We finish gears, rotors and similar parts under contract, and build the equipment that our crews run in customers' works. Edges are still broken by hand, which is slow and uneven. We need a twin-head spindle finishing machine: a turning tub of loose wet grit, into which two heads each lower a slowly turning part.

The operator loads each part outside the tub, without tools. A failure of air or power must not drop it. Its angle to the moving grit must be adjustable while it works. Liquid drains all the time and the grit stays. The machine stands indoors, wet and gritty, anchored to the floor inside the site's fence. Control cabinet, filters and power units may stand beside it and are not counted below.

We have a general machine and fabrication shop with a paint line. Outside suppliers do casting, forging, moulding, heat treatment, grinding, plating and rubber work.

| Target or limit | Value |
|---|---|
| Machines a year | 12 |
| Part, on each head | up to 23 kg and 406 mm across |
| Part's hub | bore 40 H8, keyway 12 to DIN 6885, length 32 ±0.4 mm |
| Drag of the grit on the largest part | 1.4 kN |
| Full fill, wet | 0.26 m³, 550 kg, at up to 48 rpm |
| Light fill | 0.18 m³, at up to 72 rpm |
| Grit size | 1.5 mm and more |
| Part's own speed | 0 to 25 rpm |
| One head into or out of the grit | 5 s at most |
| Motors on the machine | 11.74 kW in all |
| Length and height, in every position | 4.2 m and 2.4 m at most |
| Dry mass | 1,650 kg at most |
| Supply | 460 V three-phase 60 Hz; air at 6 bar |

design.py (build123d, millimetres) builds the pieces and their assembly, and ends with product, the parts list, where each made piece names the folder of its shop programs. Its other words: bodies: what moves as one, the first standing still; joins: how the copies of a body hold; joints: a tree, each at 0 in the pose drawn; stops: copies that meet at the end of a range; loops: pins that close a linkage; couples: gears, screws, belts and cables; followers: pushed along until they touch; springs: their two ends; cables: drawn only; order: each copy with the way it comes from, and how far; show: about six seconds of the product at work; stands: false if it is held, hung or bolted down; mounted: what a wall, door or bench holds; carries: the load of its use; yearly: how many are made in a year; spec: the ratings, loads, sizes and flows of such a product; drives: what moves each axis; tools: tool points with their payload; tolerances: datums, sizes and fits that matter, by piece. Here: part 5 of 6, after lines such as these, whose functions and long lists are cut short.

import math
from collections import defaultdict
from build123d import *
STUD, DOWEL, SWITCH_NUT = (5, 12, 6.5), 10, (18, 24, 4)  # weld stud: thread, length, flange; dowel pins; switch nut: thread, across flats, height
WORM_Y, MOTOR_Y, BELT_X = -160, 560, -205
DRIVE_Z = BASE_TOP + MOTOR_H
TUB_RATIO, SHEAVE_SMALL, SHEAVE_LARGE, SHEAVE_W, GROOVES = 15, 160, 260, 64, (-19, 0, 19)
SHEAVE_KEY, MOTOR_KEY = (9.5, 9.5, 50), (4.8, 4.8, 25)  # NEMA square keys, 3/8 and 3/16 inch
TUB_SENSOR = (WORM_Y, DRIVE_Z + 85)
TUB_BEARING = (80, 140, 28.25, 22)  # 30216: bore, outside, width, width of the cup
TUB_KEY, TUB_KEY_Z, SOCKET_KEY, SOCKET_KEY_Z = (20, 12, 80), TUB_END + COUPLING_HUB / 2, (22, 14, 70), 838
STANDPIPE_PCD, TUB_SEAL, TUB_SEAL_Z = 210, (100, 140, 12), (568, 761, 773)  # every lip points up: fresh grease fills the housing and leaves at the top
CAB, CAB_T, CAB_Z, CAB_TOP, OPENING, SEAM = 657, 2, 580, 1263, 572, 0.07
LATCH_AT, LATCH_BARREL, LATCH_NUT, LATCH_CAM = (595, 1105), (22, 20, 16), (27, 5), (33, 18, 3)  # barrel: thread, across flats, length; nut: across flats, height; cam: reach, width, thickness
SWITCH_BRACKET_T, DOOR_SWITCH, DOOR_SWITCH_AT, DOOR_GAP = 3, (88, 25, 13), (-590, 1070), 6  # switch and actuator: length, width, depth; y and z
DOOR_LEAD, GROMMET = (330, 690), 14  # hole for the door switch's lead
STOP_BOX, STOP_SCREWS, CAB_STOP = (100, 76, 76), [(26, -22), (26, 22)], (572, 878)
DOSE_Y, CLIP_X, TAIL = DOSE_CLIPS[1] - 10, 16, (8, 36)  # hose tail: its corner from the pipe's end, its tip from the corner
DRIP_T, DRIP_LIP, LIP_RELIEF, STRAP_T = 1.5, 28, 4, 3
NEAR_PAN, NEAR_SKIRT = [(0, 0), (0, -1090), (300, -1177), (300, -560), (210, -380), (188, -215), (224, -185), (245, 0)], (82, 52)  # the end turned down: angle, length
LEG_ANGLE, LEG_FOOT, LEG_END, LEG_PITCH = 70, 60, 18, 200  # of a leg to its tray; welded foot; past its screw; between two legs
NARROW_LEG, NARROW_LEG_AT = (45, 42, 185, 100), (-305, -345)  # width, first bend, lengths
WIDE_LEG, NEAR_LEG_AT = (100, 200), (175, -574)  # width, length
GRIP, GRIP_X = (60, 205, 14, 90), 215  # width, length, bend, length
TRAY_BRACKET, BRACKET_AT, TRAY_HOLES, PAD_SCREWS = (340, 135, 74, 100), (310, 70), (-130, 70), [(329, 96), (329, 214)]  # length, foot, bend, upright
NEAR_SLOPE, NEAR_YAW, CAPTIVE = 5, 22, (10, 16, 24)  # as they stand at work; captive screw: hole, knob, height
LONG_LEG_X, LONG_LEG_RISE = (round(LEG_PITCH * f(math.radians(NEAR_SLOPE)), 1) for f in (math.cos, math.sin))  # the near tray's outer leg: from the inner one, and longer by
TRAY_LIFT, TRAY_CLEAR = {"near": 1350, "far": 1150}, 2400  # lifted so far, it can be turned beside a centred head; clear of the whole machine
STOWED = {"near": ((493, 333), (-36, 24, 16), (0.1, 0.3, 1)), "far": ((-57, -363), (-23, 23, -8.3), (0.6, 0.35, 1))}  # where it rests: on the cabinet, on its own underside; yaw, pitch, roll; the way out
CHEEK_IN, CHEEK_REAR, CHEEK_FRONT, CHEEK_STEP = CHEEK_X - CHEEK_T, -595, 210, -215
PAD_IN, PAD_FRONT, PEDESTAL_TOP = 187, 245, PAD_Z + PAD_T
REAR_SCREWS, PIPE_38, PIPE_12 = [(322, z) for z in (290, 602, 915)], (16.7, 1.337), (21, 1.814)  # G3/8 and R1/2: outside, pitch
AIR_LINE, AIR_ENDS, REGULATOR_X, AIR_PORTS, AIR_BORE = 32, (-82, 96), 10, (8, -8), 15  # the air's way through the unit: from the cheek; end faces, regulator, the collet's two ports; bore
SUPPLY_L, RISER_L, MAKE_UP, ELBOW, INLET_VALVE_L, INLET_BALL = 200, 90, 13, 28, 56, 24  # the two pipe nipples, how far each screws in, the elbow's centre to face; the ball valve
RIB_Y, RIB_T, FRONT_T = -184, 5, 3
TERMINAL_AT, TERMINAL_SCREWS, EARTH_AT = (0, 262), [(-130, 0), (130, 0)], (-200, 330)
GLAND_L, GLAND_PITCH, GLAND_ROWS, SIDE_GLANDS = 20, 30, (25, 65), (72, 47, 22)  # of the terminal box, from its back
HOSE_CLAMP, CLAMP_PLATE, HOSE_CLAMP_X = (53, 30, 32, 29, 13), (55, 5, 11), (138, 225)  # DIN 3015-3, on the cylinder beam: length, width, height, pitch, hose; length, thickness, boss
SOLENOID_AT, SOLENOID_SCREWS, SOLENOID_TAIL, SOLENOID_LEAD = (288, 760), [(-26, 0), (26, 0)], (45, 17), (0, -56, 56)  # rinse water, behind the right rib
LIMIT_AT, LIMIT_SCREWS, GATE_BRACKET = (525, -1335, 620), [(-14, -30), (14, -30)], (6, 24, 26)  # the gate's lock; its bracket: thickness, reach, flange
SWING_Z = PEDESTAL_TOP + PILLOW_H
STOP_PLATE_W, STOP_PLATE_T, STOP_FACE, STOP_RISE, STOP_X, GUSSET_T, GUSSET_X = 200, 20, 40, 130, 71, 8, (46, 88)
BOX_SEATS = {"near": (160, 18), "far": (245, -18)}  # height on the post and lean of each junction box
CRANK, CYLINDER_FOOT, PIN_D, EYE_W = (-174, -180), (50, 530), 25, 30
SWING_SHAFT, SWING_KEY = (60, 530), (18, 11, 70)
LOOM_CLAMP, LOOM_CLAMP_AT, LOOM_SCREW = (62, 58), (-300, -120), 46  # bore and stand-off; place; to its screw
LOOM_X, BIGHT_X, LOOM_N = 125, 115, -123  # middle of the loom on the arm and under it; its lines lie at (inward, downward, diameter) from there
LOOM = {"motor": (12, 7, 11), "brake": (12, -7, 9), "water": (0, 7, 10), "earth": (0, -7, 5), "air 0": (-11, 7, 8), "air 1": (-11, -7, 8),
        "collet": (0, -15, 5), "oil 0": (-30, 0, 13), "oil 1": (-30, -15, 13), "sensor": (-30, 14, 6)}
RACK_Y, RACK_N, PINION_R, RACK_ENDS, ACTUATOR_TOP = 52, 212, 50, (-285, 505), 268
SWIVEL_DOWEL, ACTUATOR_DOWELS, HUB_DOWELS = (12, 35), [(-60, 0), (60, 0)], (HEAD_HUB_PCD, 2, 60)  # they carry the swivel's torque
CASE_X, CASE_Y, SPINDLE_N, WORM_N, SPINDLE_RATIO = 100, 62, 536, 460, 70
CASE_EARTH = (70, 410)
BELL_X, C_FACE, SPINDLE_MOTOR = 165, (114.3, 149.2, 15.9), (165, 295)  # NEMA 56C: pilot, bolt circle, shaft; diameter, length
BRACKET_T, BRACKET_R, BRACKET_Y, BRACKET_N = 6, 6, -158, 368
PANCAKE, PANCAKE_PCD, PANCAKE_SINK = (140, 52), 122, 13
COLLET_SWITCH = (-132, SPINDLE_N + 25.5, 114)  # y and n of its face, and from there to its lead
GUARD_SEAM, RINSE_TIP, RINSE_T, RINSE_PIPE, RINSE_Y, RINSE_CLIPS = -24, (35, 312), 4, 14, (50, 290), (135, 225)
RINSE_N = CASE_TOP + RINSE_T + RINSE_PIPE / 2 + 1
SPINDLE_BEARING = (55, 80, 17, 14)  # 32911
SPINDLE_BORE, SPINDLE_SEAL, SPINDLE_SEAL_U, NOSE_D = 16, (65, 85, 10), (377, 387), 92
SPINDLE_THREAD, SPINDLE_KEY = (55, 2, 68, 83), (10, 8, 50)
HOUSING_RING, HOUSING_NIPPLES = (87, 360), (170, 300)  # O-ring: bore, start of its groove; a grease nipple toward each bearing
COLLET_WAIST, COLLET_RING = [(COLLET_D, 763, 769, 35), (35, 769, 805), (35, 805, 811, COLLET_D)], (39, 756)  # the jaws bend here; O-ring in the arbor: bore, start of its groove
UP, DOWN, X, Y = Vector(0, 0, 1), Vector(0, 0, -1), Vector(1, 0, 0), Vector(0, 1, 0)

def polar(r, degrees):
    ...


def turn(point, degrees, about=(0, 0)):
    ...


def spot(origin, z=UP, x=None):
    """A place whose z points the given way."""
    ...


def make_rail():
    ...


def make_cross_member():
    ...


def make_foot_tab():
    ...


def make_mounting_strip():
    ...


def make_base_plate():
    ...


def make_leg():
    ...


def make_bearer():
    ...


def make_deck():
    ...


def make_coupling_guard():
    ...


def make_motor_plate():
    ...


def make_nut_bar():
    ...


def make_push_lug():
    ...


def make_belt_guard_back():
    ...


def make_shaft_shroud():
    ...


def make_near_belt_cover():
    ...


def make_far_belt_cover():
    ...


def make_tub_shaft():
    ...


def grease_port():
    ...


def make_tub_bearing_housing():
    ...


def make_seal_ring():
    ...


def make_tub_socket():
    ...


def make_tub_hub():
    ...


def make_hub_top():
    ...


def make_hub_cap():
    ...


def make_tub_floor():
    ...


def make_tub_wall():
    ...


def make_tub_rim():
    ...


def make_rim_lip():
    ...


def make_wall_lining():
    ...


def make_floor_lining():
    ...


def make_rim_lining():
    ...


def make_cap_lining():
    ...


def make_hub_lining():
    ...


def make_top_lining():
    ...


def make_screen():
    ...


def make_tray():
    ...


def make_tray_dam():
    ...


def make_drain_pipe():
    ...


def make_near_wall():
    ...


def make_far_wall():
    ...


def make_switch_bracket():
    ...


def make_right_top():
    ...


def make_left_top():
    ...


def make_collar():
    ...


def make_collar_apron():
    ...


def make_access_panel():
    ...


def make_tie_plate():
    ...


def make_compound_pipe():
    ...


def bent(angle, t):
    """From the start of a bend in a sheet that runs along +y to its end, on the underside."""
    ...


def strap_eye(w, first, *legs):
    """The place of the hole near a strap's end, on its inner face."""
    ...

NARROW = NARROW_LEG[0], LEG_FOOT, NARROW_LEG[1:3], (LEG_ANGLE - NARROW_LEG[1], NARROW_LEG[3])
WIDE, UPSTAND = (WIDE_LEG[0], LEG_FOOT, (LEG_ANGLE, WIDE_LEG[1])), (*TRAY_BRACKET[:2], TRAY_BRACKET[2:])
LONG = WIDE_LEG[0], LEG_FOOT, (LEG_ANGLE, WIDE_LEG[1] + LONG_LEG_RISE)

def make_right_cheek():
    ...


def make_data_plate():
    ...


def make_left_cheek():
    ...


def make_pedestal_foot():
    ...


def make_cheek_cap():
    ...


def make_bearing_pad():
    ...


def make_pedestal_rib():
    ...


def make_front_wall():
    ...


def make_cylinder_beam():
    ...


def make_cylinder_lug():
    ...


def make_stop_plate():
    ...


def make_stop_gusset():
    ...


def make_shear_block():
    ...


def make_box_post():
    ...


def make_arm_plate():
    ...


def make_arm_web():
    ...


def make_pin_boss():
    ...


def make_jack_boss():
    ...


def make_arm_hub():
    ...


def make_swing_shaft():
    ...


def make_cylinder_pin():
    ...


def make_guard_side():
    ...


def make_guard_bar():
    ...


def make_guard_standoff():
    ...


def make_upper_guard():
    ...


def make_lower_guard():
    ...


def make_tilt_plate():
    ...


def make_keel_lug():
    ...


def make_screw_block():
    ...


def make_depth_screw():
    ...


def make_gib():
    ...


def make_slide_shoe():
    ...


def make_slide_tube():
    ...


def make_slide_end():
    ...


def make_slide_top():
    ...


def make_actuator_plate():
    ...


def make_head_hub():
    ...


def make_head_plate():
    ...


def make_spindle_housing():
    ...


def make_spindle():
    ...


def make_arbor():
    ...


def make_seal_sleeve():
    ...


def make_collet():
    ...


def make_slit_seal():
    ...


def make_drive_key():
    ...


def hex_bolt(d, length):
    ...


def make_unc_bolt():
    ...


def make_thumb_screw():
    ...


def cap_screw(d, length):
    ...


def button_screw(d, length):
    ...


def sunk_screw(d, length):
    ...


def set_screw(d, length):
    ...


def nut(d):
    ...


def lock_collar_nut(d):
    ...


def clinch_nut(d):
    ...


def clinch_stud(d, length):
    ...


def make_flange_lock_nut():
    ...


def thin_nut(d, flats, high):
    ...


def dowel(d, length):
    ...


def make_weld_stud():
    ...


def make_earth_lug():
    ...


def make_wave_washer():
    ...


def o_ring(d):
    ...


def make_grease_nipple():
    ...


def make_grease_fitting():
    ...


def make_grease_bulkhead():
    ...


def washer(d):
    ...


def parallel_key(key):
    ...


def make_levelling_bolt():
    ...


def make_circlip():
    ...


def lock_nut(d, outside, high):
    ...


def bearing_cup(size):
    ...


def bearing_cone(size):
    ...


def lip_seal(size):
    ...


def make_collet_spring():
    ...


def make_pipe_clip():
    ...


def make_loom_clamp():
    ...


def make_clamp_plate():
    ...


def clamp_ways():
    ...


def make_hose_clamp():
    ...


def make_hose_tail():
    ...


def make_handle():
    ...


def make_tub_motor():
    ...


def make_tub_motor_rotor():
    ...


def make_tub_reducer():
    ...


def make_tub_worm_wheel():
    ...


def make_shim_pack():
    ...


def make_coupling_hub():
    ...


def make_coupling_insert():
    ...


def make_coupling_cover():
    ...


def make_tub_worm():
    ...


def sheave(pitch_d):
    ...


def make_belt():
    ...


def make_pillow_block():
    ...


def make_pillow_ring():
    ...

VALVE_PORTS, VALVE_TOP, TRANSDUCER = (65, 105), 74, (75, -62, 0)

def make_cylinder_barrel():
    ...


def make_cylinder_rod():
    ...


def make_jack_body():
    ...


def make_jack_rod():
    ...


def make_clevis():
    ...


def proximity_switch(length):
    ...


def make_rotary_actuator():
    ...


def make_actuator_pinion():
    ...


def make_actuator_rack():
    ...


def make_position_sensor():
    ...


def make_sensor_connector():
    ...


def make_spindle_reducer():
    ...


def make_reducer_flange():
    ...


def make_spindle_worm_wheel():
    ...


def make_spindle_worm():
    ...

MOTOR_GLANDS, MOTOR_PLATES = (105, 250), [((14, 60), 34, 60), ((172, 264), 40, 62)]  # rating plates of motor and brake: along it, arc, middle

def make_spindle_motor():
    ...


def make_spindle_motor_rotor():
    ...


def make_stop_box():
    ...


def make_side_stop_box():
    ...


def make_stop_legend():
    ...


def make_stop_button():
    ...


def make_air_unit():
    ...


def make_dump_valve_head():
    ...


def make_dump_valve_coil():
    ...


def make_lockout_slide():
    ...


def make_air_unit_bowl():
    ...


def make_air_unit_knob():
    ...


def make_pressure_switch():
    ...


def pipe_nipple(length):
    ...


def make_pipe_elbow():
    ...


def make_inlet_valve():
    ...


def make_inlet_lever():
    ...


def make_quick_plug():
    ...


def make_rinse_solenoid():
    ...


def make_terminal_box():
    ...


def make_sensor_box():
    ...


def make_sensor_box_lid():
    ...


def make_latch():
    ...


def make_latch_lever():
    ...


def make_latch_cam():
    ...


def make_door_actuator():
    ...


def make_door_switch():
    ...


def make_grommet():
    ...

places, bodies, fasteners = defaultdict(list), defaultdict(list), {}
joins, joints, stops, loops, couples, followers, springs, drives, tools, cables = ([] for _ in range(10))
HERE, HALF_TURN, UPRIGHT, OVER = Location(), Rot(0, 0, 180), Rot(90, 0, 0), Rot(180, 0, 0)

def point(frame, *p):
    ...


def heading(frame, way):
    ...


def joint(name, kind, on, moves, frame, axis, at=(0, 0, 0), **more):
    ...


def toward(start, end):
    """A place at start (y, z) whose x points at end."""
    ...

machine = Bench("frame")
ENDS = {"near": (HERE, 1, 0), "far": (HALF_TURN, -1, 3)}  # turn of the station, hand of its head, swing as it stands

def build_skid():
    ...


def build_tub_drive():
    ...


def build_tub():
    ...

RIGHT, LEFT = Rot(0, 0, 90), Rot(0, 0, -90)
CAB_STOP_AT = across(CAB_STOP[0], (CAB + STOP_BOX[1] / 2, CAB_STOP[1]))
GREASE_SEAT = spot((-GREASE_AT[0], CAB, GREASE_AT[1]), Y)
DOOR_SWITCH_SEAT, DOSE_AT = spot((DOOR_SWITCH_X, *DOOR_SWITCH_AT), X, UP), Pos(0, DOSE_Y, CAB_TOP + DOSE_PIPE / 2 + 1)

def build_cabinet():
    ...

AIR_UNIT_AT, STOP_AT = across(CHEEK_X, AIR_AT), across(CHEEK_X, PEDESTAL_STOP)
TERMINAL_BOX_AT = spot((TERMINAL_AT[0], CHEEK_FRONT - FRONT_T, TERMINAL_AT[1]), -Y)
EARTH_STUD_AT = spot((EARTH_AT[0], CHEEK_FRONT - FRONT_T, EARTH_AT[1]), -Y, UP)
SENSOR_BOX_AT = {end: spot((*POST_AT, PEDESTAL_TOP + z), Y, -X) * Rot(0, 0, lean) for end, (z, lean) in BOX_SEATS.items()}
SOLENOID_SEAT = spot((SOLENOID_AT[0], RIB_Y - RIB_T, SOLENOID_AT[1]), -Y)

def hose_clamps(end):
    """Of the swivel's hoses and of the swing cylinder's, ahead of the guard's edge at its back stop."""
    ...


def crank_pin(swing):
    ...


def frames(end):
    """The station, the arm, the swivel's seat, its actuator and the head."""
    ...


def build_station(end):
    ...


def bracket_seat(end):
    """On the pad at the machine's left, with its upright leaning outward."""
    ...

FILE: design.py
def carried(start, end, way):
    """The slide along a way, and the turn about an axis that goes with it, which take a piece from one place to another."""
    move, way = end * start.inverse(), Vector(way).normalized()
    turned_by = move.wrapped.Transformation().GetRotation()
    axis, angle = Vector(turned_by.X(), turned_by.Y(), turned_by.Z()).normalized(), math.remainder(2 * math.acos(turned_by.W()), math.tau)
    slide = move.position.dot(axis) / way.dot(axis)
    rest = move.position - way * slide
    return round(slide, 3), round(math.degrees(angle), 4), heading(HERE, axis), (rest + axis.cross(rest) / math.tan(angle / 2)) / 2


TRAY_MOVES, SKIRT_AT = {}, bent(-NEAR_SKIRT[0], DRIP_T)
GRIP_AT = SKIRT_AT * Pos(GRIP_X, NEAR_SKIRT[1] - LIP_RELIEF, DRIP_T + STRAP_T) * OVER


def stowed(end):
    """The near tray leans with its skirt's corner on the cabinet; the far one lies on the corner of the near one's grip."""
    rest, (yaw, pitch, roll), _ = STOWED[end]
    lean = Rot(0, 0, yaw) * Rot(pitch, 0, 0) * Rot(0, roll, 0)
    if end == "near":
        return Pos(*rest, CAB_TOP) * lean * Pos(-(SKIRT_AT * Pos(*NEAR_PAN[-1]) * Pos(0, NEAR_SKIRT[1])).position)
    return Pos((stowed("near") * GRIP_AT * Pos(0, GRIP[1]) * bent(GRIP[2], STRAP_T) * Pos(-GRIP[0] / 2, GRIP[3])).position) * lean * Pos(-Vector(rest))

def build_drip_tray(end):
    name, way = f"{end} tray", STOWED[end][2]
    pad, eye = machine.on(frame=bracket_seat(end)), strap_eye(*UPSTAND)
    mount = pad.aside()
    bracket = mount.put("Tray bracket")
    mount.seat("Clinch nut M6", [eye * Pos(-y, 0, -STRAP_T) * OVER for y in TRAY_HOLES], press=bracket)
    pad.take(f"{end} tray bracket", mount, UP, 30)
    for s in (1, -1):  # the pad on the other side keeps its screws
        machine.on(frame=frames(end)[0]).fasten("Thread lock bolt M8x16", [Pos(s * x, y, PEDESTAL_TOP + STRAP_T * (s != ENDS[end][1])) for x, y in PAD_SCREWS])

    tray = machine.aside(name, stowed(end))
    sheet = tray.put(f"{end.title()} drip tray")
    if end == "far":
        narrow = Pos(*NARROW_LEG_AT, DRIP_T) * Rot(0, 0, 90)
        shorter = (strap_eye(*NARROW).position.Z - strap_eye(*WIDE).position.Z) / math.sin(math.radians(LEG_ANGLE))
        slope = math.degrees(math.asin(shorter / LEG_PITCH))
        second = narrow * strap_eye(*NARROW) * Pos(*turn((-LEG_PITCH, 0), slope), 0)
        wide = Pos(0, second.position.Y, DRIP_T) * Rot(0, 0, 90)
        wide = Pos(second.position.X - (wide * strap_eye(*WIDE)).position.X, 0, 0) * wide
        legs = [("Narrow leg", narrow, NARROW), ("Wide leg", wide, WIDE)]
    else:
        tray.put("Tray grip", GRIP_AT, Y, 50, weld=sheet)
        wide = Pos(*NEAR_LEG_AT, 0) * Rot(0, 0, 90 + NEAR_YAW) * Rot(0, 180, 0)
        legs, slope = [("Wide leg", wide, WIDE), ("Long leg", wide * Pos(-LONG_LEG_X, 0, 0), LONG)], -NEAR_SLOPE
    for piece, at, bends in legs:
        leg, knob = tray.put(piece, at, heading(at, UP), 50, weld=sheet), at * strap_eye(*bends) * Pos(0, 0, -STRAP_T) * OVER
        tray.put("Captive screw", knob, heading(knob, UP), 10, press=leg)
    machine.take(name, tray, way, 900)

    at_work = bracket_seat(end) * eye * Pos(-TRAY_HOLES[0], 0, 0) * OVER * Rot(0, 0, -slope) * (legs[0][1] * strap_eye(*legs[0][2])).inverse()
    slide, angle, axis, pivot = TRAY_MOVES[end] = carried(tray.frame, at_work, way)
    joint(name, "turn-slide", "frame", name, HERE, way, pivot, about=axis, range={"slide": [0, TRAY_CLEAR], "turn": sorted([0, angle])}, loose=True,
          after={f"{name}.slide": TRAY_CLEAR, **({"far tray.slide": TRAY_CLEAR} if end == "near" else {})})


build_skid()
build_tub_drive()
build_tub()
build_cabinet()
for station_name in ENDS:
    build_station(station_name)
for station_name in ENDS:
    build_drip_tray(station_name)


# ================================================================ cables and hoses
# Supply, from the free-standing control cabinet and hydraulic unit (not part of this design), through the plugs of the grey loom:
#   460 V 3-phase 60 Hz behind a main switch and 40 A fuses: an 11 kW inverter (21 A, 30 A fuses, 30 A locking plug, 4 x 6 mm2) for the tub motor;
#     a 0.4 kW inverter (1.1 A, 4 A breaker, 4 x 1.5 mm2) for each spindle motor and a contactor (0.2 A, 1 A breaker) for its brake, through a 16 A hood and the pedestal's terminal box.
#     Each motor has an earth core; each pedestal's stud and each head's sleeved lead, both on bare metal, go to the terminal box's earth bar.
#   24 V DC, 5 A, fused at 2 A a station: controller inputs for two swing and two swivel position sensors (4 to 20 mA), four arm switches, two collet switches, the tub speed switch and the gate lock;
#     two outputs for each air unit (dump valve and collet valve, 0.2 A each) and an input for its pressure switch;
#     an output for each rinse solenoid (0.35 A), on only while that head is swung in 25 degrees or more, where its jet falls into the tub.
#   Safety relay, two channels: three stop buttons and two door switches; it ramps the tub down, takes the torque off all inverters and shuts the oil valves.
#   Oil, 11 l/min at 180 bar from the 4 kW unit: two hoses to each swivel actuator, and two to each swing cylinder's valve block behind a 90 bar reducing valve;
#     a proportional valve for each, closed on its position sensor. The controller centres a swivel before it swings that head in or out, and holds it within 15 degrees in the tub.
#     A part over 224 mm across stays centred there, unless its tilt is entered as raised 10 degrees.
#   Air, 6 bar: from the quick plug through ball valve, pipe and service unit, then two tubes to each release cylinder.
#   Water, 2.4 bar: a hose from a coupler under each pedestal through its solenoid valve, shut without power, to the rinse pipe. Compound: a hose from the dosing pump. Grease: a hose from the far wall to the tub bearings.
#   The fence that keeps people from the open tub and the swinging heads belongs to the site; the gate lock is bolted to its gate post, and its contacts join the same relay.
#     Its spring locks it; 24 V (0.3 A) opens it, once the tub speed switch and a standstill relay on the tub motor's leads both find the tub at rest.
# The ties round the looms and the clips on the hose tails are not drawn
HOSE, WIRE, EARTH = "black rubber", "#6f7377 plastic", "#7fb238 plastic"


def on(body, frame, *points):
    """Points of a cable's way, as (body, place, direction or None)."""
    return [(body, Vector(point(frame, *p[:3])), Vector(heading(frame, p[3])) if len(p) > 3 else None) for p in points]


def tangents(way):
    steps = [(b[1] - a[1]).normalized() for a, b in zip(way, way[1:])]
    return [given or (before + after).normalized() for (_, _, given), before, after in zip(way, steps[:1] + steps, steps + steps[-1:])]


def strand(way, side, a, b):
    """The way of one cable of a loom."""
    points = []
    for (body, p, _), along in zip(way, tangents(way)):
        side = (side - along * side.dot(along)).normalized()
        points.append((body, p + side * a + along.cross(side) * b, along))
    return points


def cable(d, finish, way):
    cables.append({"d": d, "finish": finish, "through": [[body, [round(v, 1) for v in p], [round(v, 3) for v in along]] for (body, p, _), along in zip(way, tangents(way))]})


def coil(frame, r, start, turns, pitch):
    """A hose wound about the frame's z."""
    count = round(abs(turns) * 4)
    angles = [start + math.copysign(90 * k, turns) for k in range(count + 1)]
    return on("frame", frame, *[(*polar(r, a), pitch * k / 4, (*polar(1, a + math.copysign(90, turns)), 0)) for k, a in enumerate(angles)])


def plug(piece, body, frame, p, way, dangles=True, side=None):
    """A plug on a cable's end, which dangles there or lies on the floor; returns that end. side: where its x looks."""
    name, along = f"{piece.lower()} {len(places[piece]) + 1}" if dangles else body, Vector(way).normalized()
    machine.on(name, frame).put(piece, spot(p, -along, side and along.cross(Vector(side)).cross(along)), way, 20)
    if dangles:
        joint(name, "ball", body, name, frame, way, p, slack=True)
    return on(name, frame, (*p, way))


def terminal(station, k, row=0):
    """Down into a gland on top of the terminal box: its number from the middle, and its row."""
    x, top, deep = k * GLAND_PITCH, 75 + GLAND_L, GLAND_ROWS[row]
    return on("frame", station * TERMINAL_BOX_AT, (x, top + 110, deep, -Y), (x, top, deep, -Y))


def clamped(at, k):
    """Down through one way of a twin clamp."""
    x, z = clamp_ways()[k]
    return on("frame", at, (x, HOSE_CLAMP[1], z, -Y), (x, -HOSE_CLAMP[1], z, -Y))


def solenoid_tail(station, s, way):
    return on("frame", station * SOLENOID_SEAT, (0, s * SOLENOID_TAIL[0], SOLENOID_TAIL[1], way))


def wire_head(end):
    (station, arm_at, seat, case_at, head_at), hand = frames(end), ENDS[end][1]
    flip = lambda p: (hand * p[0], *p[1:3], *[(hand * x, y, z) for x, y, z in p[3:]])
    head = lambda *points: on(f"{end} head", head_at, *map(flip, points))
    slide = lambda *points: on(f"{end} slide", arm_at, *map(flip, points))
    fixed = lambda *points: on("frame", station, *points)
    rack = lambda *points: on(f"{end} slide", case_at, *points)
    arm = lambda *points: on(f"{end} arm", arm_at, *map(flip, points))
    down = arm((-LOOM_X, -630, -115, (0, 1, -0.3)), (-LOOM_X, -500, -125, Y), (-LOOM_X, -200, -128, (0, 1, -0.1)))
    down += fixed(*map(flip, [(-BIGHT_X, -115, 1000, (0, -0.3, -1)), (-BIGHT_X, -330, 810, (0, -0.3, -1)), (-BIGHT_X, -130, 690, (0, 1, -0.3))]))  # a bight for the swing
    trunk = head((170, -165, 455, (-0.1, -0.2, -1))) + slide((150, -625, 275), (20, -690, 205), (-95, -730, 110), (-LOOM_X, -735, -20, (0, 0.3, -1))) + down, head_at
    beside = slide((-150, -660, 150, (-0.2, -1, -0.7)), (-160, -735, 20, (0.1, 0, -1))) + down, arm_at

    def line(name, start, bundle, rest, skip=0):
        """A line that joins a bundle and passes through its way in the arm's clamp."""
        (a, b, d), (middle, frame) = LOOM[name], bundle
        way = strand(middle, Vector(heading(frame, hand * X)), a, hand * b)
        clamp = arm(*[(a - LOOM_X, LOOM_CLAMP_AT[0] + u, LOOM_N - b, Y) for u in (-20, 20)])
        cable(d, HOSE, start + way[skip:-4] + clamp + way[-4:] + rest)

    past = fixed((-hand * BIGHT_X, 110, 610))  # round the swing cylinder
    gland, air = SPINDLE_MOTOR[0] / 2 + 29, PANCAKE[0] / 2 + 16
    motor = [(BELL_X + z - 30, -gland, WORM_N, -X) for z in MOTOR_GLANDS]
    line("motor", head(motor[0], (178, -150, 415, (-0.3, -0.6, -0.7))), trunk, terminal(station, -hand * 3, 1), 1)
    line("brake", head(motor[1], (325, -125, 510), (250, -140, 535), (192, -165, 505)), trunk, terminal(station, -hand * 2, 1))
    line("earth", head((CASE_EARTH[0] + 21.8, -CASE_Y - 3.4, CASE_EARTH[1], X), (150, -125, 400, (0.3, -0.8, -0.5))), trunk, past + terminal(station, 0, 1), 1)
    line("collet", head((30, COLLET_SWITCH[0], sum(COLLET_SWITCH[1:]), X), (100, -135, 655, (1, -0.3, -0.8)), (152, -158, 560)), trunk, past + terminal(station, hand, 1))
    water = fixed((-hand * 100, -20, 560, DOWN), (-hand * 100, -15, 390, DOWN), (170, -110, 265, (1, -0.8, 0)), (270, -230, 350), (288, -215, 600, UP)) + solenoid_tail(station, -1, Y)
    line("water", head((TAIL[1], RINSE_Y[0] - TAIL[0], RINSE_N, X), (90, 15, 645, (0.8, -1, 0.1)), (135, -35, 640), (165, -110, 570)), trunk, water)
    for k, z in enumerate((12, PANCAKE[1] - 12)):
        out = fixed((-hand * 50, 150, 690 - 20 * k, (hand * 0.6, 1, 0)), (190, 260, 690 - 20 * k), (400, 265, 750 - 20 * k), (420, 100, 860 - 20 * k, (0, -1, 0.3)))
        out += on("frame", station * AIR_UNIT_AT, (AIR_ENDS[1] + 16, AIR_PORTS[k], AIR_LINE, -X))
        line(f"air {k}", head((air, BRACKET_Y - z, SPINDLE_N, X), (135, BRACKET_Y - z + 8 * k, 515, (0.7, 0.3 * k, -1))), trunk, out)

    ports = [(x + s * 85, RACK_Y, RACK_N + 55, s * X) for x, s in zip(RACK_ENDS, (1, -1))]
    hoses = [rack(ports[0]) + slide((-135, -560 - 30 * (hand < 0), 272, (0, -1, -0.4))),
             rack(ports[1], (290, RACK_Y, 275, -X)) + slide((150, -585, 240, (-0.7, -1, -0.6)), (20, -655, 180), (-110, -690, 140))]
    for k, start in enumerate(hoses):  # the spare length lies coiled on the cross member
        spare = coil(station * spot((160, -630, 195 + 15 * k), (0, -0.4, 1), X), 105 + 14 * k, 0, -1.75, 20)
        rest = clamped(station * hose_clamps(end)[0], k) + fixed((-hand * 90, -130, 300 + 15 * k), (60, -290, 300 + 15 * k), (265, -450, 290 + 15 * k, (0.3, -1, -0.5))) + spare
        if end == "near":
            rest += fixed((265 + 14 * k, -625, 420, UP), (225, -625 - 15 * k, 560, (0.3, 0, 1))) + hank(station, k)
        else:  # laid on the floor
            end_at = (180 + 55 * k, -270, 11)
            rest += fixed((end_at[0] + 20, -420, 185, (0, 1, -0.8)), (end_at[0], -355, 70, (0, 0.4, -1))) + plug("Hose elbow", "frame", station, end_at, Y, False)
        line(f"oil {k}", start, beside, rest, k)
    tail = RACK_ENDS[1] + (150 if end == "far" else 102)
    start = rack((tail, RACK_Y, RACK_N, X), (tail + 35, RACK_Y, RACK_N - 40, DOWN), (tail - 40, RACK_Y, RACK_N - 85, -X), (300, RACK_Y, RACK_N - 62, -X))
    line("sensor", start + slide((160, -600, 175), (0, -660, 160), (-110, -690, 110)), beside, past + terminal(station, -hand, 1), 1)


HOSE_ENDS = [((314, -687, 1038), (-0.4, -0.5, 0.8), (0, -0.9, -0.3)), ((300, -639, 1042), (-0.6, -0.4, 0.7), (-0.2, -0.6, -0.8)),  # place, heading, side of the bend
             ((369, -653, 1006), (-0.3, -0.6, 0.8), (0.5, -0.7, 0.5)), ((351, -630, 985), (-0.5, -0.4, 0.8), (0.4, -0.2, 0.9))]


def hank(station, k):
    """One of the near station's four oil hoses, tied in a loop that hangs on the air pipe; its end stands out on the stiff hose."""
    (p, along, bend), y, out = HOSE_ENDS[k], -625 - 15 * (k % 2) - 15 * (k // 2), 13 * (k // 2 - k % 2)
    loop = [(320, y, 600 - out, X), (472 + out, y, 780, (0.3, 0, 1)), (385, y, 925 + out, -X), (218 - out, y, 730, (-0.3, 0, -1)), (330, y - 30, 605 - out, X), (482 + out, y - 20, 800, (0.1, 0, 1))]
    return on("frame", station, *loop, (*(Vector(p) - Vector(along) * 55), along)) + plug("Hose elbow", "frame", station, p, along, False, bend)


def wire_pedestal(end):
    station, swing = frames(end)[0], ENDS[end][2]
    fixed = lambda *points: on("frame", station, *points)
    ram_at = station * toward(CYLINDER_FOOT, crank_pin(swing))
    cable(5, WIRE, on(f"{end} barrel", ram_at, (*TRANSDUCER, -Y)) + fixed((-110, 70, 625, (-0.2, 1, 0)), (-95, 160, 570)) + terminal(station, -2))
    for k, x in enumerate(VALVE_PORTS):
        way = on(f"{end} barrel", ram_at, (x, 0, VALVE_TOP, UP), (x + 10 * k, 65, VALVE_TOP + 60, Y)) + fixed((205 + 30 * k, 50, 600 + 40 * k, (0.3, -1, -1)))
        way += clamped(station * hose_clamps(end)[1], k) + fixed((210 + 30 * k, -110, 320, -Y), (225, -350, 385 + 15 * k, (0, -1, 0.5)))
        way += coil(station * spot((125, -690, 585 + 15 * k), (0, -0.2, 1), X), 100, 90, 1.5, 30)
        if end == "near":
            way += hank(station, 2 + k)
        else:  # laid on the floor
            way += fixed((245 - 25 * k, -800 - 18 * k, 480, DOWN), (235 - 55 * k, -800, 120, DOWN)) + plug("Hose elbow", "frame", station, (235 - 55 * k, -690, 11), Y, False)
        cable(13, HOSE, way)
    box = lambda x, way=Y: on("frame", station * SENSOR_BOX_AT[end], (x, -45, 35, way))
    tail, under = STOP_FACE + 125, PEDESTAL_TOP + BOX_SEATS[end][0] - 100
    cable(5, WIRE, fixed((-STOP_X, tail, SWING_Z + STOP_RISE, Y), (-100, 235, 1215), (-150, 250, under, -X)) + box(-30))
    cable(5, WIRE, fixed((-STOP_X, tail, SWING_Z - STOP_RISE, Y), (-STOP_X, 195, 1040, UP), (-105, 230, 1090), (-170, 262, under - 15, -X)) + box(-10))
    cable(8, WIRE, box(20, -Y) + fixed((-235, 280, 1070, DOWN), (-120, 255, 740), (-30, 180, 600)) + terminal(station, -1))
    cable(8, WIRE, on("frame", station * STOP_AT, (22, STOP_BOX[2] / 2 + 24, 45, Y)) + fixed((405, -110, 830, Y), (425, 150, 790), (330, 285, 660), (120, 225, 620)) + terminal(station, 0))
    valve = on("frame", station * AIR_UNIT_AT, (-90, 116, 26, Y))
    cable(6, WIRE, valve + fixed((384, -440, 1035, Y), (392, -310, 1012), (418, -190, 950), (440, 150, 815), (345, 305, 640), (130, 225, 590)) + terminal(station, 1))
    pressure = on("frame", station * AIR_UNIT_AT, (96, 94, AIR_LINE, X))
    cable(5, WIRE, pressure + fixed((402, -200, 925), (428, 150, 803), (338, 295, 628), (135, 205, 575)) + terminal(station, 2))
    door = on("frame", ENDS[end][0] * DOOR_SWITCH_SEAT, (-12 - DOOR_SWITCH[0] / 2, 0, DOOR_SWITCH[2] / 2, -X))
    door += on("frame", ENDS[end][0], (520, 30 - CAB, 880), (DOOR_LEAD[0], 45 - CAB, DOOR_LEAD[1] + 45, DOWN), (DOOR_LEAD[0], 12 - CAB, DOOR_LEAD[1], -Y), (DOOR_LEAD[0], -12 - CAB, DOOR_LEAD[1], -Y))
    cable(6, WIRE, door + fixed((290, 285, 610), (170, 225, 555)) + terminal(station, 3))
    cable(4, EARTH, on("frame", station * EARTH_STUD_AT, (21.8, 0, 4.4, X)) + fixed((-170, 190, 420, X)) + terminal(station, -3)[1:])
    water = fixed((300, -275, 885, -Y), (328, -340, 780, DOWN), (328, -345, 400, DOWN), (200, -375, 215, (-1, 0, -0.6)), (70, -345, 70, (-0.2, 0.4, -1)))
    cable(10, HOSE, solenoid_tail(station, 1, Y) + water + plug("Hose coupler", "frame", station, (60, -260, 11), Y, False))
    solenoid = on("frame", station * SOLENOID_SEAT, (*SOLENOID_LEAD, -Y))
    cable(6, WIRE, solenoid + fixed((245, -230, 570), (250, -150, 505), (275, 20, 500, Y), (180, 140, 540)) + terminal(station, ENDS[end][1] * 3, 1))


HOODS = [((331, -1233, 1425), (0, -0.2, -1), (0.6, 0.8, -0.1)), ((318, -1119, 1301), (0.2, -0.5, -0.8), (0.8, 0.6, -0.2)),  # place, heading of the cable, of the mouth
         ((497, -1363, 1263), (0.4, -0.9, -0.1), (-0.6, -0.3, 0.8)), ((455, -1461, 1227), (0.1, -1, -0.2), (-0.9, -0.2, 0.5)), ((431, -1334, 1222), (0.4, -0.5, -0.7), (0.5, -0.5, 0.7)),
         ((486, -1288, 1171), (0.6, 0.1, -0.8), (0.8, -0.1, 0.6)), ((436, -1258, 1130), (0.3, -0.4, -0.9), (0.4, 0.9, -0.3))]


def wire_loom():
    """The leads to the control cabinet."""
    fixed = lambda *points: on("frame", HERE, *points)
    slide = lambda *points: on("near slide", HERE, *points)
    near, far = frames("near")[0], frames("far")[0]
    trunk = fixed((650, -1075, 34, (1, 0.3, 0)), (815, -1035, 85, (0.5, 0, 1)), (760, -1132, 360), (646, -1303, 669), (551, -1509, 1099))
    trunk += slide((436, -1547, 1358), (295, -1425, 1555), (268, -1325, 1655), (275, -1205, 1675), (305, -1115, 1580, (0.2, 0, -1)))
    under = lambda k: fixed((330, -1175 + 17 * k, 12, X), (500, -1175 + 17 * k, 12, X))
    floor = lambda x, y, k: fixed((x, y, 12, -Y), (x, -1060 + 17 * k, 12, -Y)) + under(k)
    side = lambda station, s, k: on("frame", station * TERMINAL_BOX_AT, (s * (115 + GLAND_L), -35, SIDE_GLANDS[k], s * X))
    starts = [side(near, 1, k) + on("frame", near, (190 + 20 * k, 60, 215, (0, -1, -0.3)), (180 + 20 * k, -45, 100, (0, -0.7, -1))) + under(k) for k in range(3)]
    starts += [side(far, -1, k) + on("frame", far, (-190 - 20 * k, 50, 205, (0, -1, -0.6)), (-175 - 20 * k, -15, 90, DOWN)) + floor(175 + 20 * k, 920, 3 + k) for k in range(3)]
    starts += [fixed((BELT_X - 84, *TUB_SENSOR, -X), (-330, -200, 340, (0, -0.6, -1)), (-325, -400, 200, (0.2, -1, -0.2)), (-230, -540, 150), (-60, -620, 40), (120, -700, 12, (1, -0.6, 0))) + floor(235, -860, 6)]
    for k, (start, (p, way, mouth)) in enumerate(zip(starts, HOODS)):
        lead = Vector(p) - Vector(way).normalized() * 65
        over = strand(trunk, Y, 14 * (k % 3 - 1), 14 * (k // 3 - 1)) + (slide((325 + 6 * k, -1175 - 4 * k, 1475), (378 + 6 * k, -1275 + 3 * k, 1395, (0.3, -0.3, -1))) if k > 1 else [])
        cable(12 if k < 6 else 8, WIRE, start + over + slide((*lead, way)) + plug("Plug hood", "near slide", HERE, p, way, side=mouth))
    motor = fixed((BELT_X + 340, MOTOR_Y, DRIVE_Z + 165, X), (300, MOTOR_Y, 490), (385, MOTOR_Y, 350, DOWN), (480, MOTOR_Y, 200, (1, 0, -0.5)), (560, MOTOR_Y - 30, 80, DOWN), (440, 440, 12, (-1, -0.5, 0)))
    cable(16, WIRE, motor + floor(258, 250, 7) + strand(trunk, Y, 2, 17)[:-3] + slide((275, -1345, 1650, (0, 0.3, 1))) + plug("Twist plug", "near slide", HERE, (340, -1332, 1712), (1, -0.3, 0.1)))
    stop = on("frame", CAB_STOP_AT, (0, -STOP_BOX[2] / 2 - 24, 55, -Y)) + fixed((610, 700, 500, DOWN), (560, 660, 150, DOWN), (540, 520, 12, (-0.4, -1, 0)), (400, 380, 12))
    cable(6, HOSE, stop + floor(280, 200, 8) + strand(trunk, Y, 16, 14) + slide((410, -1200, 1470), (450, -1260, 1380)) + plug("Sensor plug", "near slide", HERE, (470, -1275, 1315), (1, -0.2, -0.6), False))
    limit = on("frame", near, (2 * GLAND_PITCH, CHEEK_FRONT - FRONT_T - GLAND_ROWS[1], TERMINAL_AT[1] + 75 + GLAND_L, UP), (130, 215, 520), (380, 320, 580), (500, 100, 800), (525, -230, 860), (525, -335, 740, DOWN))
    cable(7, WIRE, limit + plug("Gate lock", "frame", HERE, LIMIT_AT, DOWN))
    gate = machine.on(joints[-1]["moves"], Pos(LIMIT_AT))
    gate.put("Gate bracket", HERE, Y, 20)
    gate.through("Cap screw M5x50", [spot((x, -19, z), -Y) for x, z in LIMIT_SCREWS], 38 + GATE_BRACKET[0])
    grease = on("frame", grease_port(), (0, 0, 24, UP), (0, 0, 60, UP)) + fixed((*polar(300, 145), 595), (*polar(600, 137), 600))  # through the dam and under the tub
    cable(6, HOSE, grease + on("frame", GREASE_SEAT, (0, 0, -110, UP), (0, 0, -30, UP)))
    dose = on("frame", LEFT * DOSE_AT, (-TAIL[1], -TAIL[0], 0, -X)) + fixed((-610, CAB, CAB_TOP + 8, Y), (-610, 715, 1205, DOWN), (-610, 700, 150, DOWN))
    cable(10, HOSE, dose + plug("Hose coupler", "frame", HERE, (-610, 810, 11), Y, False))


for station_name in ENDS:
    wire_head(station_name)
    wire_pedestal(station_name)
wire_loom()


if __name__ == "__main__":
    assembly = Compound(children=[
        *[at * part for part in [make_rail()] for at in places["Rail"]],  # Rail
        *[at * part for part in [make_cross_member()] for at in places["Cross member"]],  # Cross member
        *[at * part for part in [make_foot_tab()] for at in places["Foot tab"]],  # Foot tab
        *[at * part for part in [make_levelling_bolt()] for at in places["Levelling bolt"]],  # Levelling bolt
        *[at * part for part in [nut(20)] for at in places["Nut M20"]],  # Nut M20
        *[at * part for part in [make_mounting_strip()] for at in places["Mounting strip"]],  # Mounting strip
        *[at * part for part in [make_base_plate()] for at in places["Base plate"]],  # Base plate
        *[at * part for part in [make_motor_plate()] for at in places["Motor plate"]],  # Motor plate
        *[at * part for part in [make_push_lug()] for at in places["Push lug"]],  # Push lug
        *[at * part for part in [make_leg()] for at in places["Leg"]],  # Leg
        *[at * part for part in [make_bearer()] for at in places["Bearer"]],  # Bearer
        *[at * part for part in [make_deck()] for at in places["Deck"]],  # Deck
        *[at * part for part in [make_tub_reducer()] for at in places["Tub reducer"]],  # Tub reducer
        *[at * part for part in [make_tub_worm_wheel()] for at in places["Tub worm wheel"]],  # Tub worm wheel
        *[at * part for part in [make_tub_worm()] for at in places["Tub worm"]],  # Tub worm
        *[at * part for part in [parallel_key(SHEAVE_KEY)] for at in places["Key 9.5x9.5x50"]],  # Key 9.5x9.5x50
        *[at * part for part in [make_coupling_hub()] for at in places["Coupling hub"]],  # Coupling hub
        *[at * part for part in [washer(12)] for at in places["Washer M12"]],  # Washer M12
        *[at * part for part in [hex_bolt(12, 40)] for at in places["Bolt M12x40"]],  # Bolt M12x40
        *[at * part for part in [make_tub_motor()] for at in places["Tub motor"]],  # Tub motor
        *[at * part for part in [make_tub_motor_rotor()] for at in places["Tub motor rotor"]],  # Tub motor rotor
        *[at * part for part in [make_nut_bar()] for at in places["Nut bar"]],  # Nut bar
        *[at * part for part in [hex_bolt(12, 45)] for at in places["Bolt M12x45"]],  # Bolt M12x45
        *[at * part for part in [hex_bolt(12, 120)] for at in places["Bolt M12x120"]],  # Bolt M12x120
        *[at * part for part in [lock_collar_nut(12)] for at in places["Locking nut M12"]],  # Locking nut M12
        *[at * part for part in [make_belt_guard_back()] for at in places["Belt guard back"]],  # Belt guard back
        *[at * part for part in [make_shaft_shroud()] for at in places["Shaft shroud"]],  # Shaft shroud
        *[at * part for part in [make_coupling_guard()] for at in places["Coupling guard"]],  # Coupling guard
        *[at * part for part in [hex_bolt(8, 12)] for at in places["Bolt M8x12"]],  # Bolt M8x12
        *[at * part for part in [sheave(SHEAVE_LARGE)] for at in places["Large sheave"]],  # Large sheave
        *[at * part for part in [sheave(SHEAVE_SMALL)] for at in places["Small sheave"]],  # Small sheave
        *[at * part for part in [make_belt()] for at in places["Belt"]],  # Belt
        *[at * part for part in [make_far_belt_cover()] for at in places["Far belt cover"]],  # Far belt cover
        *[at * part for part in [make_near_belt_cover()] for at in places["Near belt cover"]],  # Near belt cover
        *[at * part for part in [proximity_switch(50)] for at in places["Tub speed switch"]],  # Tub speed switch
        *[at * part for part in [thin_nut(*SWITCH_NUT)] for at in places["Switch nut"]],  # Switch nut
        *[at * part for part in [make_tray()] for at in places["Tray"]],  # Tray
        *[at * part for part in [make_drain_pipe()] for at in places["Drain pipe"]],  # Drain pipe
        *[at * part for part in [make_tray_dam()] for at in places["Tray dam"]],  # Tray dam
        *[at * part for part in [make_shim_pack()] for at in places["Shim pack"]],  # Shim pack
        *[at * part for part in [make_coupling_insert()] for at in places["Coupling insert"]],  # Coupling insert
        *[at * part for part in [make_coupling_cover()] for at in places["Coupling cover"]],  # Coupling cover
        *[at * part for part in [make_tub_bearing_housing()] for at in places["Tub bearing housing"]],  # Tub bearing housing
        *[at * part for part in [bearing_cup(TUB_BEARING)] for at in places["Bearing 30216 cup"]],  # Bearing 30216 cup
        *[at * part for part in [bearing_cone(TUB_BEARING)] for at in places["Bearing 30216 cone"]],  # Bearing 30216 cone
        *[at * part for part in [lip_seal(TUB_SEAL)] for at in places["Tub seal"]],  # Tub seal
        *[at * part for part in [make_tub_shaft()] for at in places["Tub shaft"]],  # Tub shaft
        *[at * part for part in [make_seal_ring()] for at in places["Seal ring"]],  # Seal ring
        *[at * part for part in [lock_nut(80, 105, 15)] for at in places["Tub bearing nut"]],  # Tub bearing nut
        *[at * part for part in [parallel_key(TUB_KEY)] for at in places["Key 20x12x80"]],  # Key 20x12x80
        *[at * part for part in [parallel_key(SOCKET_KEY)] for at in places["Key 22x14x70"]],  # Key 22x14x70
        *[at * part for part in [make_grease_fitting()] for at in places["Grease fitting"]],  # Grease fitting
        *[at * part for part in [make_tub_socket()] for at in places["Tub socket"]],  # Tub socket
        *[at * part for part in [make_tub_floor()] for at in places["Tub floor"]],  # Tub floor
        *[at * part for part in [make_tub_hub()] for at in places["Tub hub"]],  # Tub hub
        *[at * part for part in [make_hub_top()] for at in places["Hub top"]],  # Hub top
        *[at * part for part in [make_tub_wall()] for at in places["Tub wall"]],  # Tub wall
        *[at * part for part in [make_tub_rim()] for at in places["Tub rim"]],  # Tub rim
        *[at * part for part in [make_rim_lip()] for at in places["Rim lip"]],  # Rim lip
        *[at * part for part in [make_floor_lining()] for at in places["Floor lining"]],  # Floor lining
        *[at * part for part in [make_wall_lining()] for at in places["Wall lining"]],  # Wall lining
        *[at * part for part in [make_rim_lining()] for at in places["Rim lining"]],  # Rim lining
        *[at * part for part in [make_hub_lining()] for at in places["Hub lining"]],  # Hub lining
        *[at * part for part in [make_top_lining()] for at in places["Top lining"]],  # Top lining
        *[at * part for part in [make_screen()] for at in places["Screen"]],  # Screen
        *[at * part for part in [button_screw(5, 6)] for at in places["Button screw M5x6"]],  # Button screw M5x6
        *[at * part for part in [make_hub_cap()] for at in places["Hub cap"]],  # Hub cap
        *[at * part for part in [make_cap_lining()] for at in places["Cap lining"]],  # Cap lining
        *[at * part for part in [hex_bolt(16, 40)] for at in places["Bolt M16x40"]],  # Bolt M16x40
        *[at * part for part in [make_near_wall()] for at in places["Near wall"]],  # Near wall
        *[at * part for part in [make_far_wall()] for at in places["Far wall"]],  # Far wall
        *[at * part for part in [make_right_top()] for at in places["Right top"]],  # Right top
        *[at * part for part in [make_left_top()] for at in places["Left top"]],  # Left top
        *[at * part for part in [make_collar()] for at in places["Collar"]],  # Collar
        *[at * part for part in [make_collar_apron()] for at in places["Collar apron"]],  # Collar apron
        *[at * part for part in [clinch_nut(6)] for at in places["Clinch nut M6"]],  # Clinch nut M6
        *[at * part for part in [clinch_nut(5)] for at in places["Clinch nut M5"]],  # Clinch nut M5
        *[at * part for part in [make_grease_bulkhead()] for at in places["Grease bulkhead"]],  # Grease bulkhead
        *[at * part for part in [make_grommet()] for at in places["Grommet"]],  # Grommet
        *[at * part for part in [make_switch_bracket()] for at in places["Switch bracket"]],  # Switch bracket
        *[at * part for part in [make_door_switch()] for at in places["Door switch"]],  # Door switch
        *[at * part for part in [cap_screw(5, 16)] for at in places["Cap screw M5x16"]],  # Cap screw M5x16
        *[at * part for part in [nut(5)] for at in places["Nut M5"]],  # Nut M5
        *[at * part for part in [button_screw(8, 12)] for at in places["Button screw M8x12"]],  # Button screw M8x12
        *[at * part for part in [nut(8)] for at in places["Nut M8"]],  # Nut M8
        *[at * part for part in [make_tie_plate()] for at in places["Tie plate"]],  # Tie plate
        *[at * part for part in [button_screw(6, 10)] for at in places["Button screw M6x10"]],  # Button screw M6x10
        *[at * part for part in [make_side_stop_box()] for at in places["Side stop box"]],  # Side stop box
        *[at * part for part in [make_stop_legend()] for at in places["Stop legend"]],  # Stop legend
        *[at * part for part in [make_stop_button()] for at in places["Stop button"]],  # Stop button
        *[at * part for part in [cap_screw(5, 80)] for at in places["Cap screw M5x80"]],  # Cap screw M5x80
        *[at * part for part in [make_access_panel()] for at in places["Access panel"]],  # Access panel

        *[at * part for part in [clinch_stud(5, 15)] for at in places["Clinch stud M5x15"]],  # Clinch stud M5x15
        *[at * part for part in [make_door_actuator()] for at in places["Door actuator"]],  # Door actuator
        *[at * part for part in [make_handle()] for at in places["Handle"]],  # Handle
        *[at * part for part in [make_latch()] for at in places["Latch"]],  # Latch
        *[at * part for part in [make_latch_lever()] for at in places["Latch lever"]],  # Latch lever
        *[at * part for part in [thin_nut(LATCH_BARREL[0], *LATCH_NUT)] for at in places["Latch nut"]],  # Latch nut
        *[at * part for part in [make_latch_cam()] for at in places["Latch cam"]],  # Latch cam
        *[at * part for part in [make_thumb_screw()] for at in places["Thumb screw"]],  # Thumb screw
        *[at * part for part in [make_compound_pipe()] for at in places["Compound pipe"]],  # Compound pipe
        *[at * part for part in [make_pipe_clip()] for at in places["Pipe clip"]],  # Pipe clip
        *[at * part for part in [make_hose_tail()] for at in places["Hose tail"]],  # Hose tail
        *[at * part for part in [cap_screw(5, 8)] for at in places["Cap screw M5x8"]],  # Cap screw M5x8
        *[at * part for part in [make_pedestal_foot()] for at in places["Pedestal foot"]],  # Pedestal foot
        *[at * part for part in [make_right_cheek()] for at in places["Right cheek"]],  # Right cheek
        *[at * part for part in [make_left_cheek()] for at in places["Left cheek"]],  # Left cheek
        *[at * part for part in [make_front_wall()] for at in places["Front wall"]],  # Front wall
        *[at * part for part in [make_weld_stud()] for at in places["Weld stud"]],  # Weld stud
        *[at * part for part in [make_cylinder_beam()] for at in places["Cylinder beam"]],  # Cylinder beam
        *[at * part for part in [make_cylinder_lug()] for at in places["Cylinder lug"]],  # Cylinder lug
        *[at * part for part in [make_pin_boss()] for at in places["Pin boss"]],  # Pin boss
        *[at * part for part in [make_stop_plate()] for at in places["Stop plate"]],  # Stop plate
        *[at * part for part in [make_stop_gusset()] for at in places["Stop gusset"]],  # Stop gusset
        *[at * part for part in [make_pedestal_rib()] for at in places["Pedestal rib"]],  # Pedestal rib
        *[at * part for part in [make_bearing_pad()] for at in places["Bearing pad"]],  # Bearing pad
        *[at * part for part in [make_shear_block()] for at in places["Shear block"]],  # Shear block
        *[at * part for part in [make_cheek_cap()] for at in places["Cheek cap"]],  # Cheek cap
        *[at * part for part in [make_box_post()] for at in places["Box post"]],  # Box post
        *[at * part for part in [make_data_plate()] for at in places["Data plate"]],  # Data plate
        *[at * part for part in [make_terminal_box()] for at in places["Terminal box"]],  # Terminal box
        *[at * part for part in [cap_screw(6, 12)] for at in places["Cap screw M6x12"]],  # Cap screw M6x12
        *[at * part for part in [nut(6)] for at in places["Nut M6"]],  # Nut M6
        *[at * part for part in [make_earth_lug()] for at in places["Earth lug"]],  # Earth lug
        *[at * part for part in [make_sensor_box()] for at in places["Sensor box"]],  # Sensor box
        *[at * part for part in [make_sensor_box_lid()] for at in places["Sensor box lid"]],  # Sensor box lid
        *[at * part for part in [cap_screw(6, 16)] for at in places["Cap screw M6x16"]],  # Cap screw M6x16
        *[at * part for part in [make_air_unit()] for at in places["Air unit"]],  # Air unit
        *[at * part for part in [make_air_unit_bowl()] for at in places["Air filter bowl"]],  # Air filter bowl
        *[at * part for part in [make_pressure_switch()] for at in places["Pressure switch"]],  # Pressure switch
        *[at * part for part in [make_air_unit_knob()] for at in places["Regulator knob"]],  # Regulator knob
        *[at * part for part in [make_dump_valve_head()] for at in places["Dump valve head"]],  # Dump valve head
        *[at * part for part in [make_dump_valve_coil()] for at in places["Dump valve coil"]],  # Dump valve coil
        *[at * part for part in [make_lockout_slide()] for at in places["Lockout slide"]],  # Lockout slide
        *[at * part for part in [pipe_nipple(SUPPLY_L)] for at in places["Supply pipe"]],  # Supply pipe
        *[at * part for part in [make_pipe_elbow()] for at in places["Pipe elbow"]],  # Pipe elbow
        *[at * part for part in [pipe_nipple(RISER_L)] for at in places["Riser pipe"]],  # Riser pipe
        *[at * part for part in [make_inlet_valve()] for at in places["Inlet valve"]],  # Inlet valve
        *[at * part for part in [make_inlet_lever()] for at in places["Inlet lever"]],  # Inlet lever
        *[at * part for part in [make_quick_plug()] for at in places["Quick plug"]],  # Quick plug
        *[at * part for part in [make_stop_box()] for at in places["Stop box"]],  # Stop box
        *[at * part for part in [make_rinse_solenoid()] for at in places["Rinse solenoid"]],  # Rinse solenoid
        *[at * part for part in [make_clamp_plate()] for at in places["Clamp plate"]],  # Clamp plate
        *[at * part for part in [make_hose_clamp()] for at in places["Hose clamp"]],  # Hose clamp
        *[at * part for part in [thin_nut(PIPE_38[0], 22, 6)] for at in places["Bulkhead nut"]],  # Bulkhead nut
        *[at * part for part in [washer(8)] for at in places["Washer M8"]],  # Washer M8
        *[at * part for part in [hex_bolt(8, 16)] for at in places["Bolt M8x16"]],  # Bolt M8x16
        *[at * part for part in [hex_bolt(12, 25)] for at in places["Bolt M12x25"]],  # Bolt M12x25
        *[at * part for part in [make_cylinder_barrel()] for at in places["Swing cylinder"]],  # Swing cylinder
        *[at * part for part in [make_cylinder_rod()] for at in places["Swing cylinder rod"]],  # Swing cylinder rod
        *[at * part for part in [make_cylinder_pin()] for at in places["Cylinder pin"]],  # Cylinder pin
        *[at * part for part in [make_circlip()] for at in places["Circlip"]],  # Circlip
        *[at * part for part in [set_screw(8, 12)] for at in places["Set screw M8x12"]],  # Set screw M8x12
        *[at * part for part in [hex_bolt(16, 80)] for at in places["Bolt M16x80"]],  # Bolt M16x80
        *[at * part for part in [nut(16)] for at in places["Nut M16"]],  # Nut M16
        *[at * part for part in [proximity_switch(100)] for at in places["Arm switch"]],  # Arm switch
        *[at * part for part in [make_arm_web()] for at in places["Arm web"]],  # Arm web
        *[at * part for part in [make_arm_plate()] for at in places["Arm plate"]],  # Arm plate
        *[at * part for part in [make_jack_boss()] for at in places["Jack boss"]],  # Jack boss
        *[at * part for part in [make_arm_hub()] for at in places["Arm hub"]],  # Arm hub
        *[at * part for part in [make_loom_clamp()] for at in places["Loom clamp"]],  # Loom clamp
        *[at * part for part in [make_swing_shaft()] for at in places["Swing shaft"]],  # Swing shaft
        *[at * part for part in [parallel_key(SWING_KEY)] for at in places["Key 18x11x70"]],  # Key 18x11x70
        *[at * part for part in [set_screw(10, 30)] for at in places["Set screw M10x30"]],  # Set screw M10x30
        *[at * part for part in [make_pillow_block()] for at in places["Pillow block"]],  # Pillow block
        *[at * part for part in [make_pillow_ring()] for at in places["Pillow block ring"]],  # Pillow block ring
        *[at * part for part in [set_screw(8, 8)] for at in places["Set screw M8x8"]],  # Set screw M8x8
        *[at * part for part in [washer(16)] for at in places["Washer M16"]],  # Washer M16
        *[at * part for part in [hex_bolt(16, 45)] for at in places["Bolt M16x45"]],  # Bolt M16x45
        *[at * part for part in [make_jack_body()] for at in places["Tilt jack"]],  # Tilt jack
        *[at * part for part in [make_jack_rod()] for at in places["Tilt jack rod"]],  # Tilt jack rod
        *[at * part for part in [hex_bolt(16, 180)] for at in places["Bolt M16x180"]],  # Bolt M16x180
        *[at * part for part in [lock_collar_nut(16)] for at in places["Locking nut M16"]],  # Locking nut M16
        *[at * part for part in [make_guard_side()] for at in places["Guard side"]],  # Guard side
        *[at * part for part in [make_guard_bar()] for at in places["Guard bar"]],  # Guard bar
        *[at * part for part in [make_guard_standoff()] for at in places["Guard standoff"]],  # Guard standoff
        *[at * part for part in [cap_screw(8, 25)] for at in places["Cap screw M8x25"]],  # Cap screw M8x25
        *[at * part for part in [make_upper_guard()] for at in places["Upper guard"]],  # Upper guard
        *[at * part for part in [make_lower_guard()] for at in places["Lower guard"]],  # Lower guard
        *[at * part for part in [make_tilt_plate()] for at in places["Tilt plate"]],  # Tilt plate
        *[at * part for part in [make_keel_lug()] for at in places["Keel lug"]],  # Keel lug
        *[at * part for part in [make_screw_block()] for at in places["Screw block"]],  # Screw block
        *[at * part for part in [make_clevis()] for at in places["Jack clevis"]],  # Jack clevis
        *[at * part for part in [make_gib()] for at in places["Gib"]],  # Gib
        *[at * part for part in [sunk_screw(12, 40)] for at in places["Sunk screw M12x40"]],  # Sunk screw M12x40
        *[at * part for part in [make_depth_screw()] for at in places["Depth screw"]],  # Depth screw
        *[at * part for part in [make_wave_washer()] for at in places["Wave washer"]],  # Wave washer
        *[at * part for part in [make_slide_shoe()] for at in places["Slide shoe"]],  # Slide shoe
        *[at * part for part in [make_slide_tube()] for at in places["Slide tube"]],  # Slide tube
        *[at * part for part in [make_slide_end()] for at in places["Slide end"]],  # Slide end
        *[at * part for part in [make_slide_top()] for at in places["Slide top"]],  # Slide top
        *[at * part for part in [make_flange_lock_nut()] for at in places["Flange lock nut"]],  # Flange lock nut
        *[at * part for part in [cap_screw(10, 20)] for at in places["Cap screw M10x20"]],  # Cap screw M10x20
        *[at * part for part in [set_screw(8, 25)] for at in places["Set screw M8x25"]],  # Set screw M8x25
        *[at * part for part in [hex_bolt(16, 70)] for at in places["Bolt M16x70"]],  # Bolt M16x70
        *[at * part for part in [hex_bolt(16, 65)] for at in places["Bolt M16x65"]],  # Bolt M16x65
        *[at * part for part in [make_rotary_actuator()] for at in places["Swivel actuator"]],  # Swivel actuator
        *[at * part for part in [make_actuator_pinion()] for at in places["Swivel pinion"]],  # Swivel pinion
        *[at * part for part in [make_actuator_rack()] for at in places["Swivel rack"]],  # Swivel rack
        *[at * part for part in [make_position_sensor()] for at in places["Position sensor"]],  # Position sensor
        *[at * part for part in [make_sensor_connector()] for at in places["Sensor connector"]],  # Sensor connector
        *[at * part for part in [dowel(*SWIVEL_DOWEL)] for at in places["Dowel 12x35"]],  # Dowel 12x35
        *[at * part for part in [make_actuator_plate()] for at in places["Actuator plate"]],  # Actuator plate
        *[at * part for part in [sunk_screw(12, 35)] for at in places["Sunk screw M12x35"]],  # Sunk screw M12x35
        *[at * part for part in [hex_bolt(12, 35)] for at in places["Bolt M12x35"]],  # Bolt M12x35
        *[at * part for part in [make_head_hub()] for at in places["Head hub"]],  # Head hub
        *[at * part for part in [make_head_plate()] for at in places["Head plate"]],  # Head plate
        *[at * part for part in [sunk_screw(10, 35)] for at in places["Sunk screw M10x35"]],  # Sunk screw M10x35
        *[at * part for part in [dowel(10, 30)] for at in places["Dowel 10x30"]],  # Dowel 10x30
        *[at * part for part in [sunk_screw(12, 45)] for at in places["Sunk screw M12x45"]],  # Sunk screw M12x45
        *[at * part for part in [make_spindle_reducer()] for at in places["Spindle reducer"]],  # Spindle reducer
        *[at * part for part in [make_spindle_worm_wheel()] for at in places["Spindle worm wheel"]],  # Spindle worm wheel
        *[at * part for part in [make_spindle_worm()] for at in places["Spindle worm"]],  # Spindle worm
        *[at * part for part in [make_reducer_flange()] for at in places["Reducer flange"]],  # Reducer flange
        *[at * part for part in [make_spindle_motor()] for at in places["Spindle motor"]],  # Spindle motor
        *[at * part for part in [make_spindle_motor_rotor()] for at in places["Spindle motor rotor"]],  # Spindle motor rotor
        *[at * part for part in [parallel_key(MOTOR_KEY)] for at in places["Key 4.8x4.8x25"]],  # Key 4.8x4.8x25
        *[at * part for part in [make_unc_bolt()] for at in places["Motor bolt"]],  # Motor bolt
        *[at * part for part in [make_spindle_housing()] for at in places["Spindle housing"]],  # Spindle housing
        *[at * part for part in [bearing_cup(SPINDLE_BEARING)] for at in places["Bearing 32911 cup"]],  # Bearing 32911 cup
        *[at * part for part in [o_ring(HOUSING_RING[0])] for at in places["Housing O-ring"]],  # Housing O-ring
        *[at * part for part in [make_grease_nipple()] for at in places["Grease nipple"]],  # Grease nipple
        *[at * part for part in [bearing_cone(SPINDLE_BEARING)] for at in places["Bearing 32911 cone"]],  # Bearing 32911 cone
        *[at * part for part in [lip_seal(SPINDLE_SEAL)] for at in places["Spindle seal"]],  # Spindle seal
        *[at * part for part in [make_spindle()] for at in places["Spindle"]],  # Spindle
        *[at * part for part in [lock_nut(55, 75, 11)] for at in places["Spindle bearing nut"]],  # Spindle bearing nut
        *[at * part for part in [parallel_key(SPINDLE_KEY)] for at in places["Key 10x8x50"]],  # Key 10x8x50
        *[at * part for part in [make_arbor()] for at in places["Arbor"]],  # Arbor
        *[at * part for part in [cap_screw(8, 35)] for at in places["Cap screw M8x35"]],  # Cap screw M8x35
        *[at * part for part in [make_seal_sleeve()] for at in places["Seal sleeve"]],  # Seal sleeve
        *[at * part for part in [set_screw(5, 5)] for at in places["Set screw M5x5"]],  # Set screw M5x5
        *[at * part for part in [make_collet()] for at in places["Collet"]],  # Collet
        *[at * part for part in [make_collet_spring()] for at in places["Collet spring"]],  # Collet spring
        *[at * part for part in [o_ring(COLLET_RING[0])] for at in places["Collet O-ring"]],  # Collet O-ring
        *[at * part for part in [make_slit_seal()] for at in places["Slit seal"]],  # Slit seal
        *[at * part for part in [make_drive_key()] for at in places["Drive key"]],  # Drive key
        *[at * part for part in [cap_screw(4, 16)] for at in places["Cap screw M4x16"]],  # Cap screw M4x16
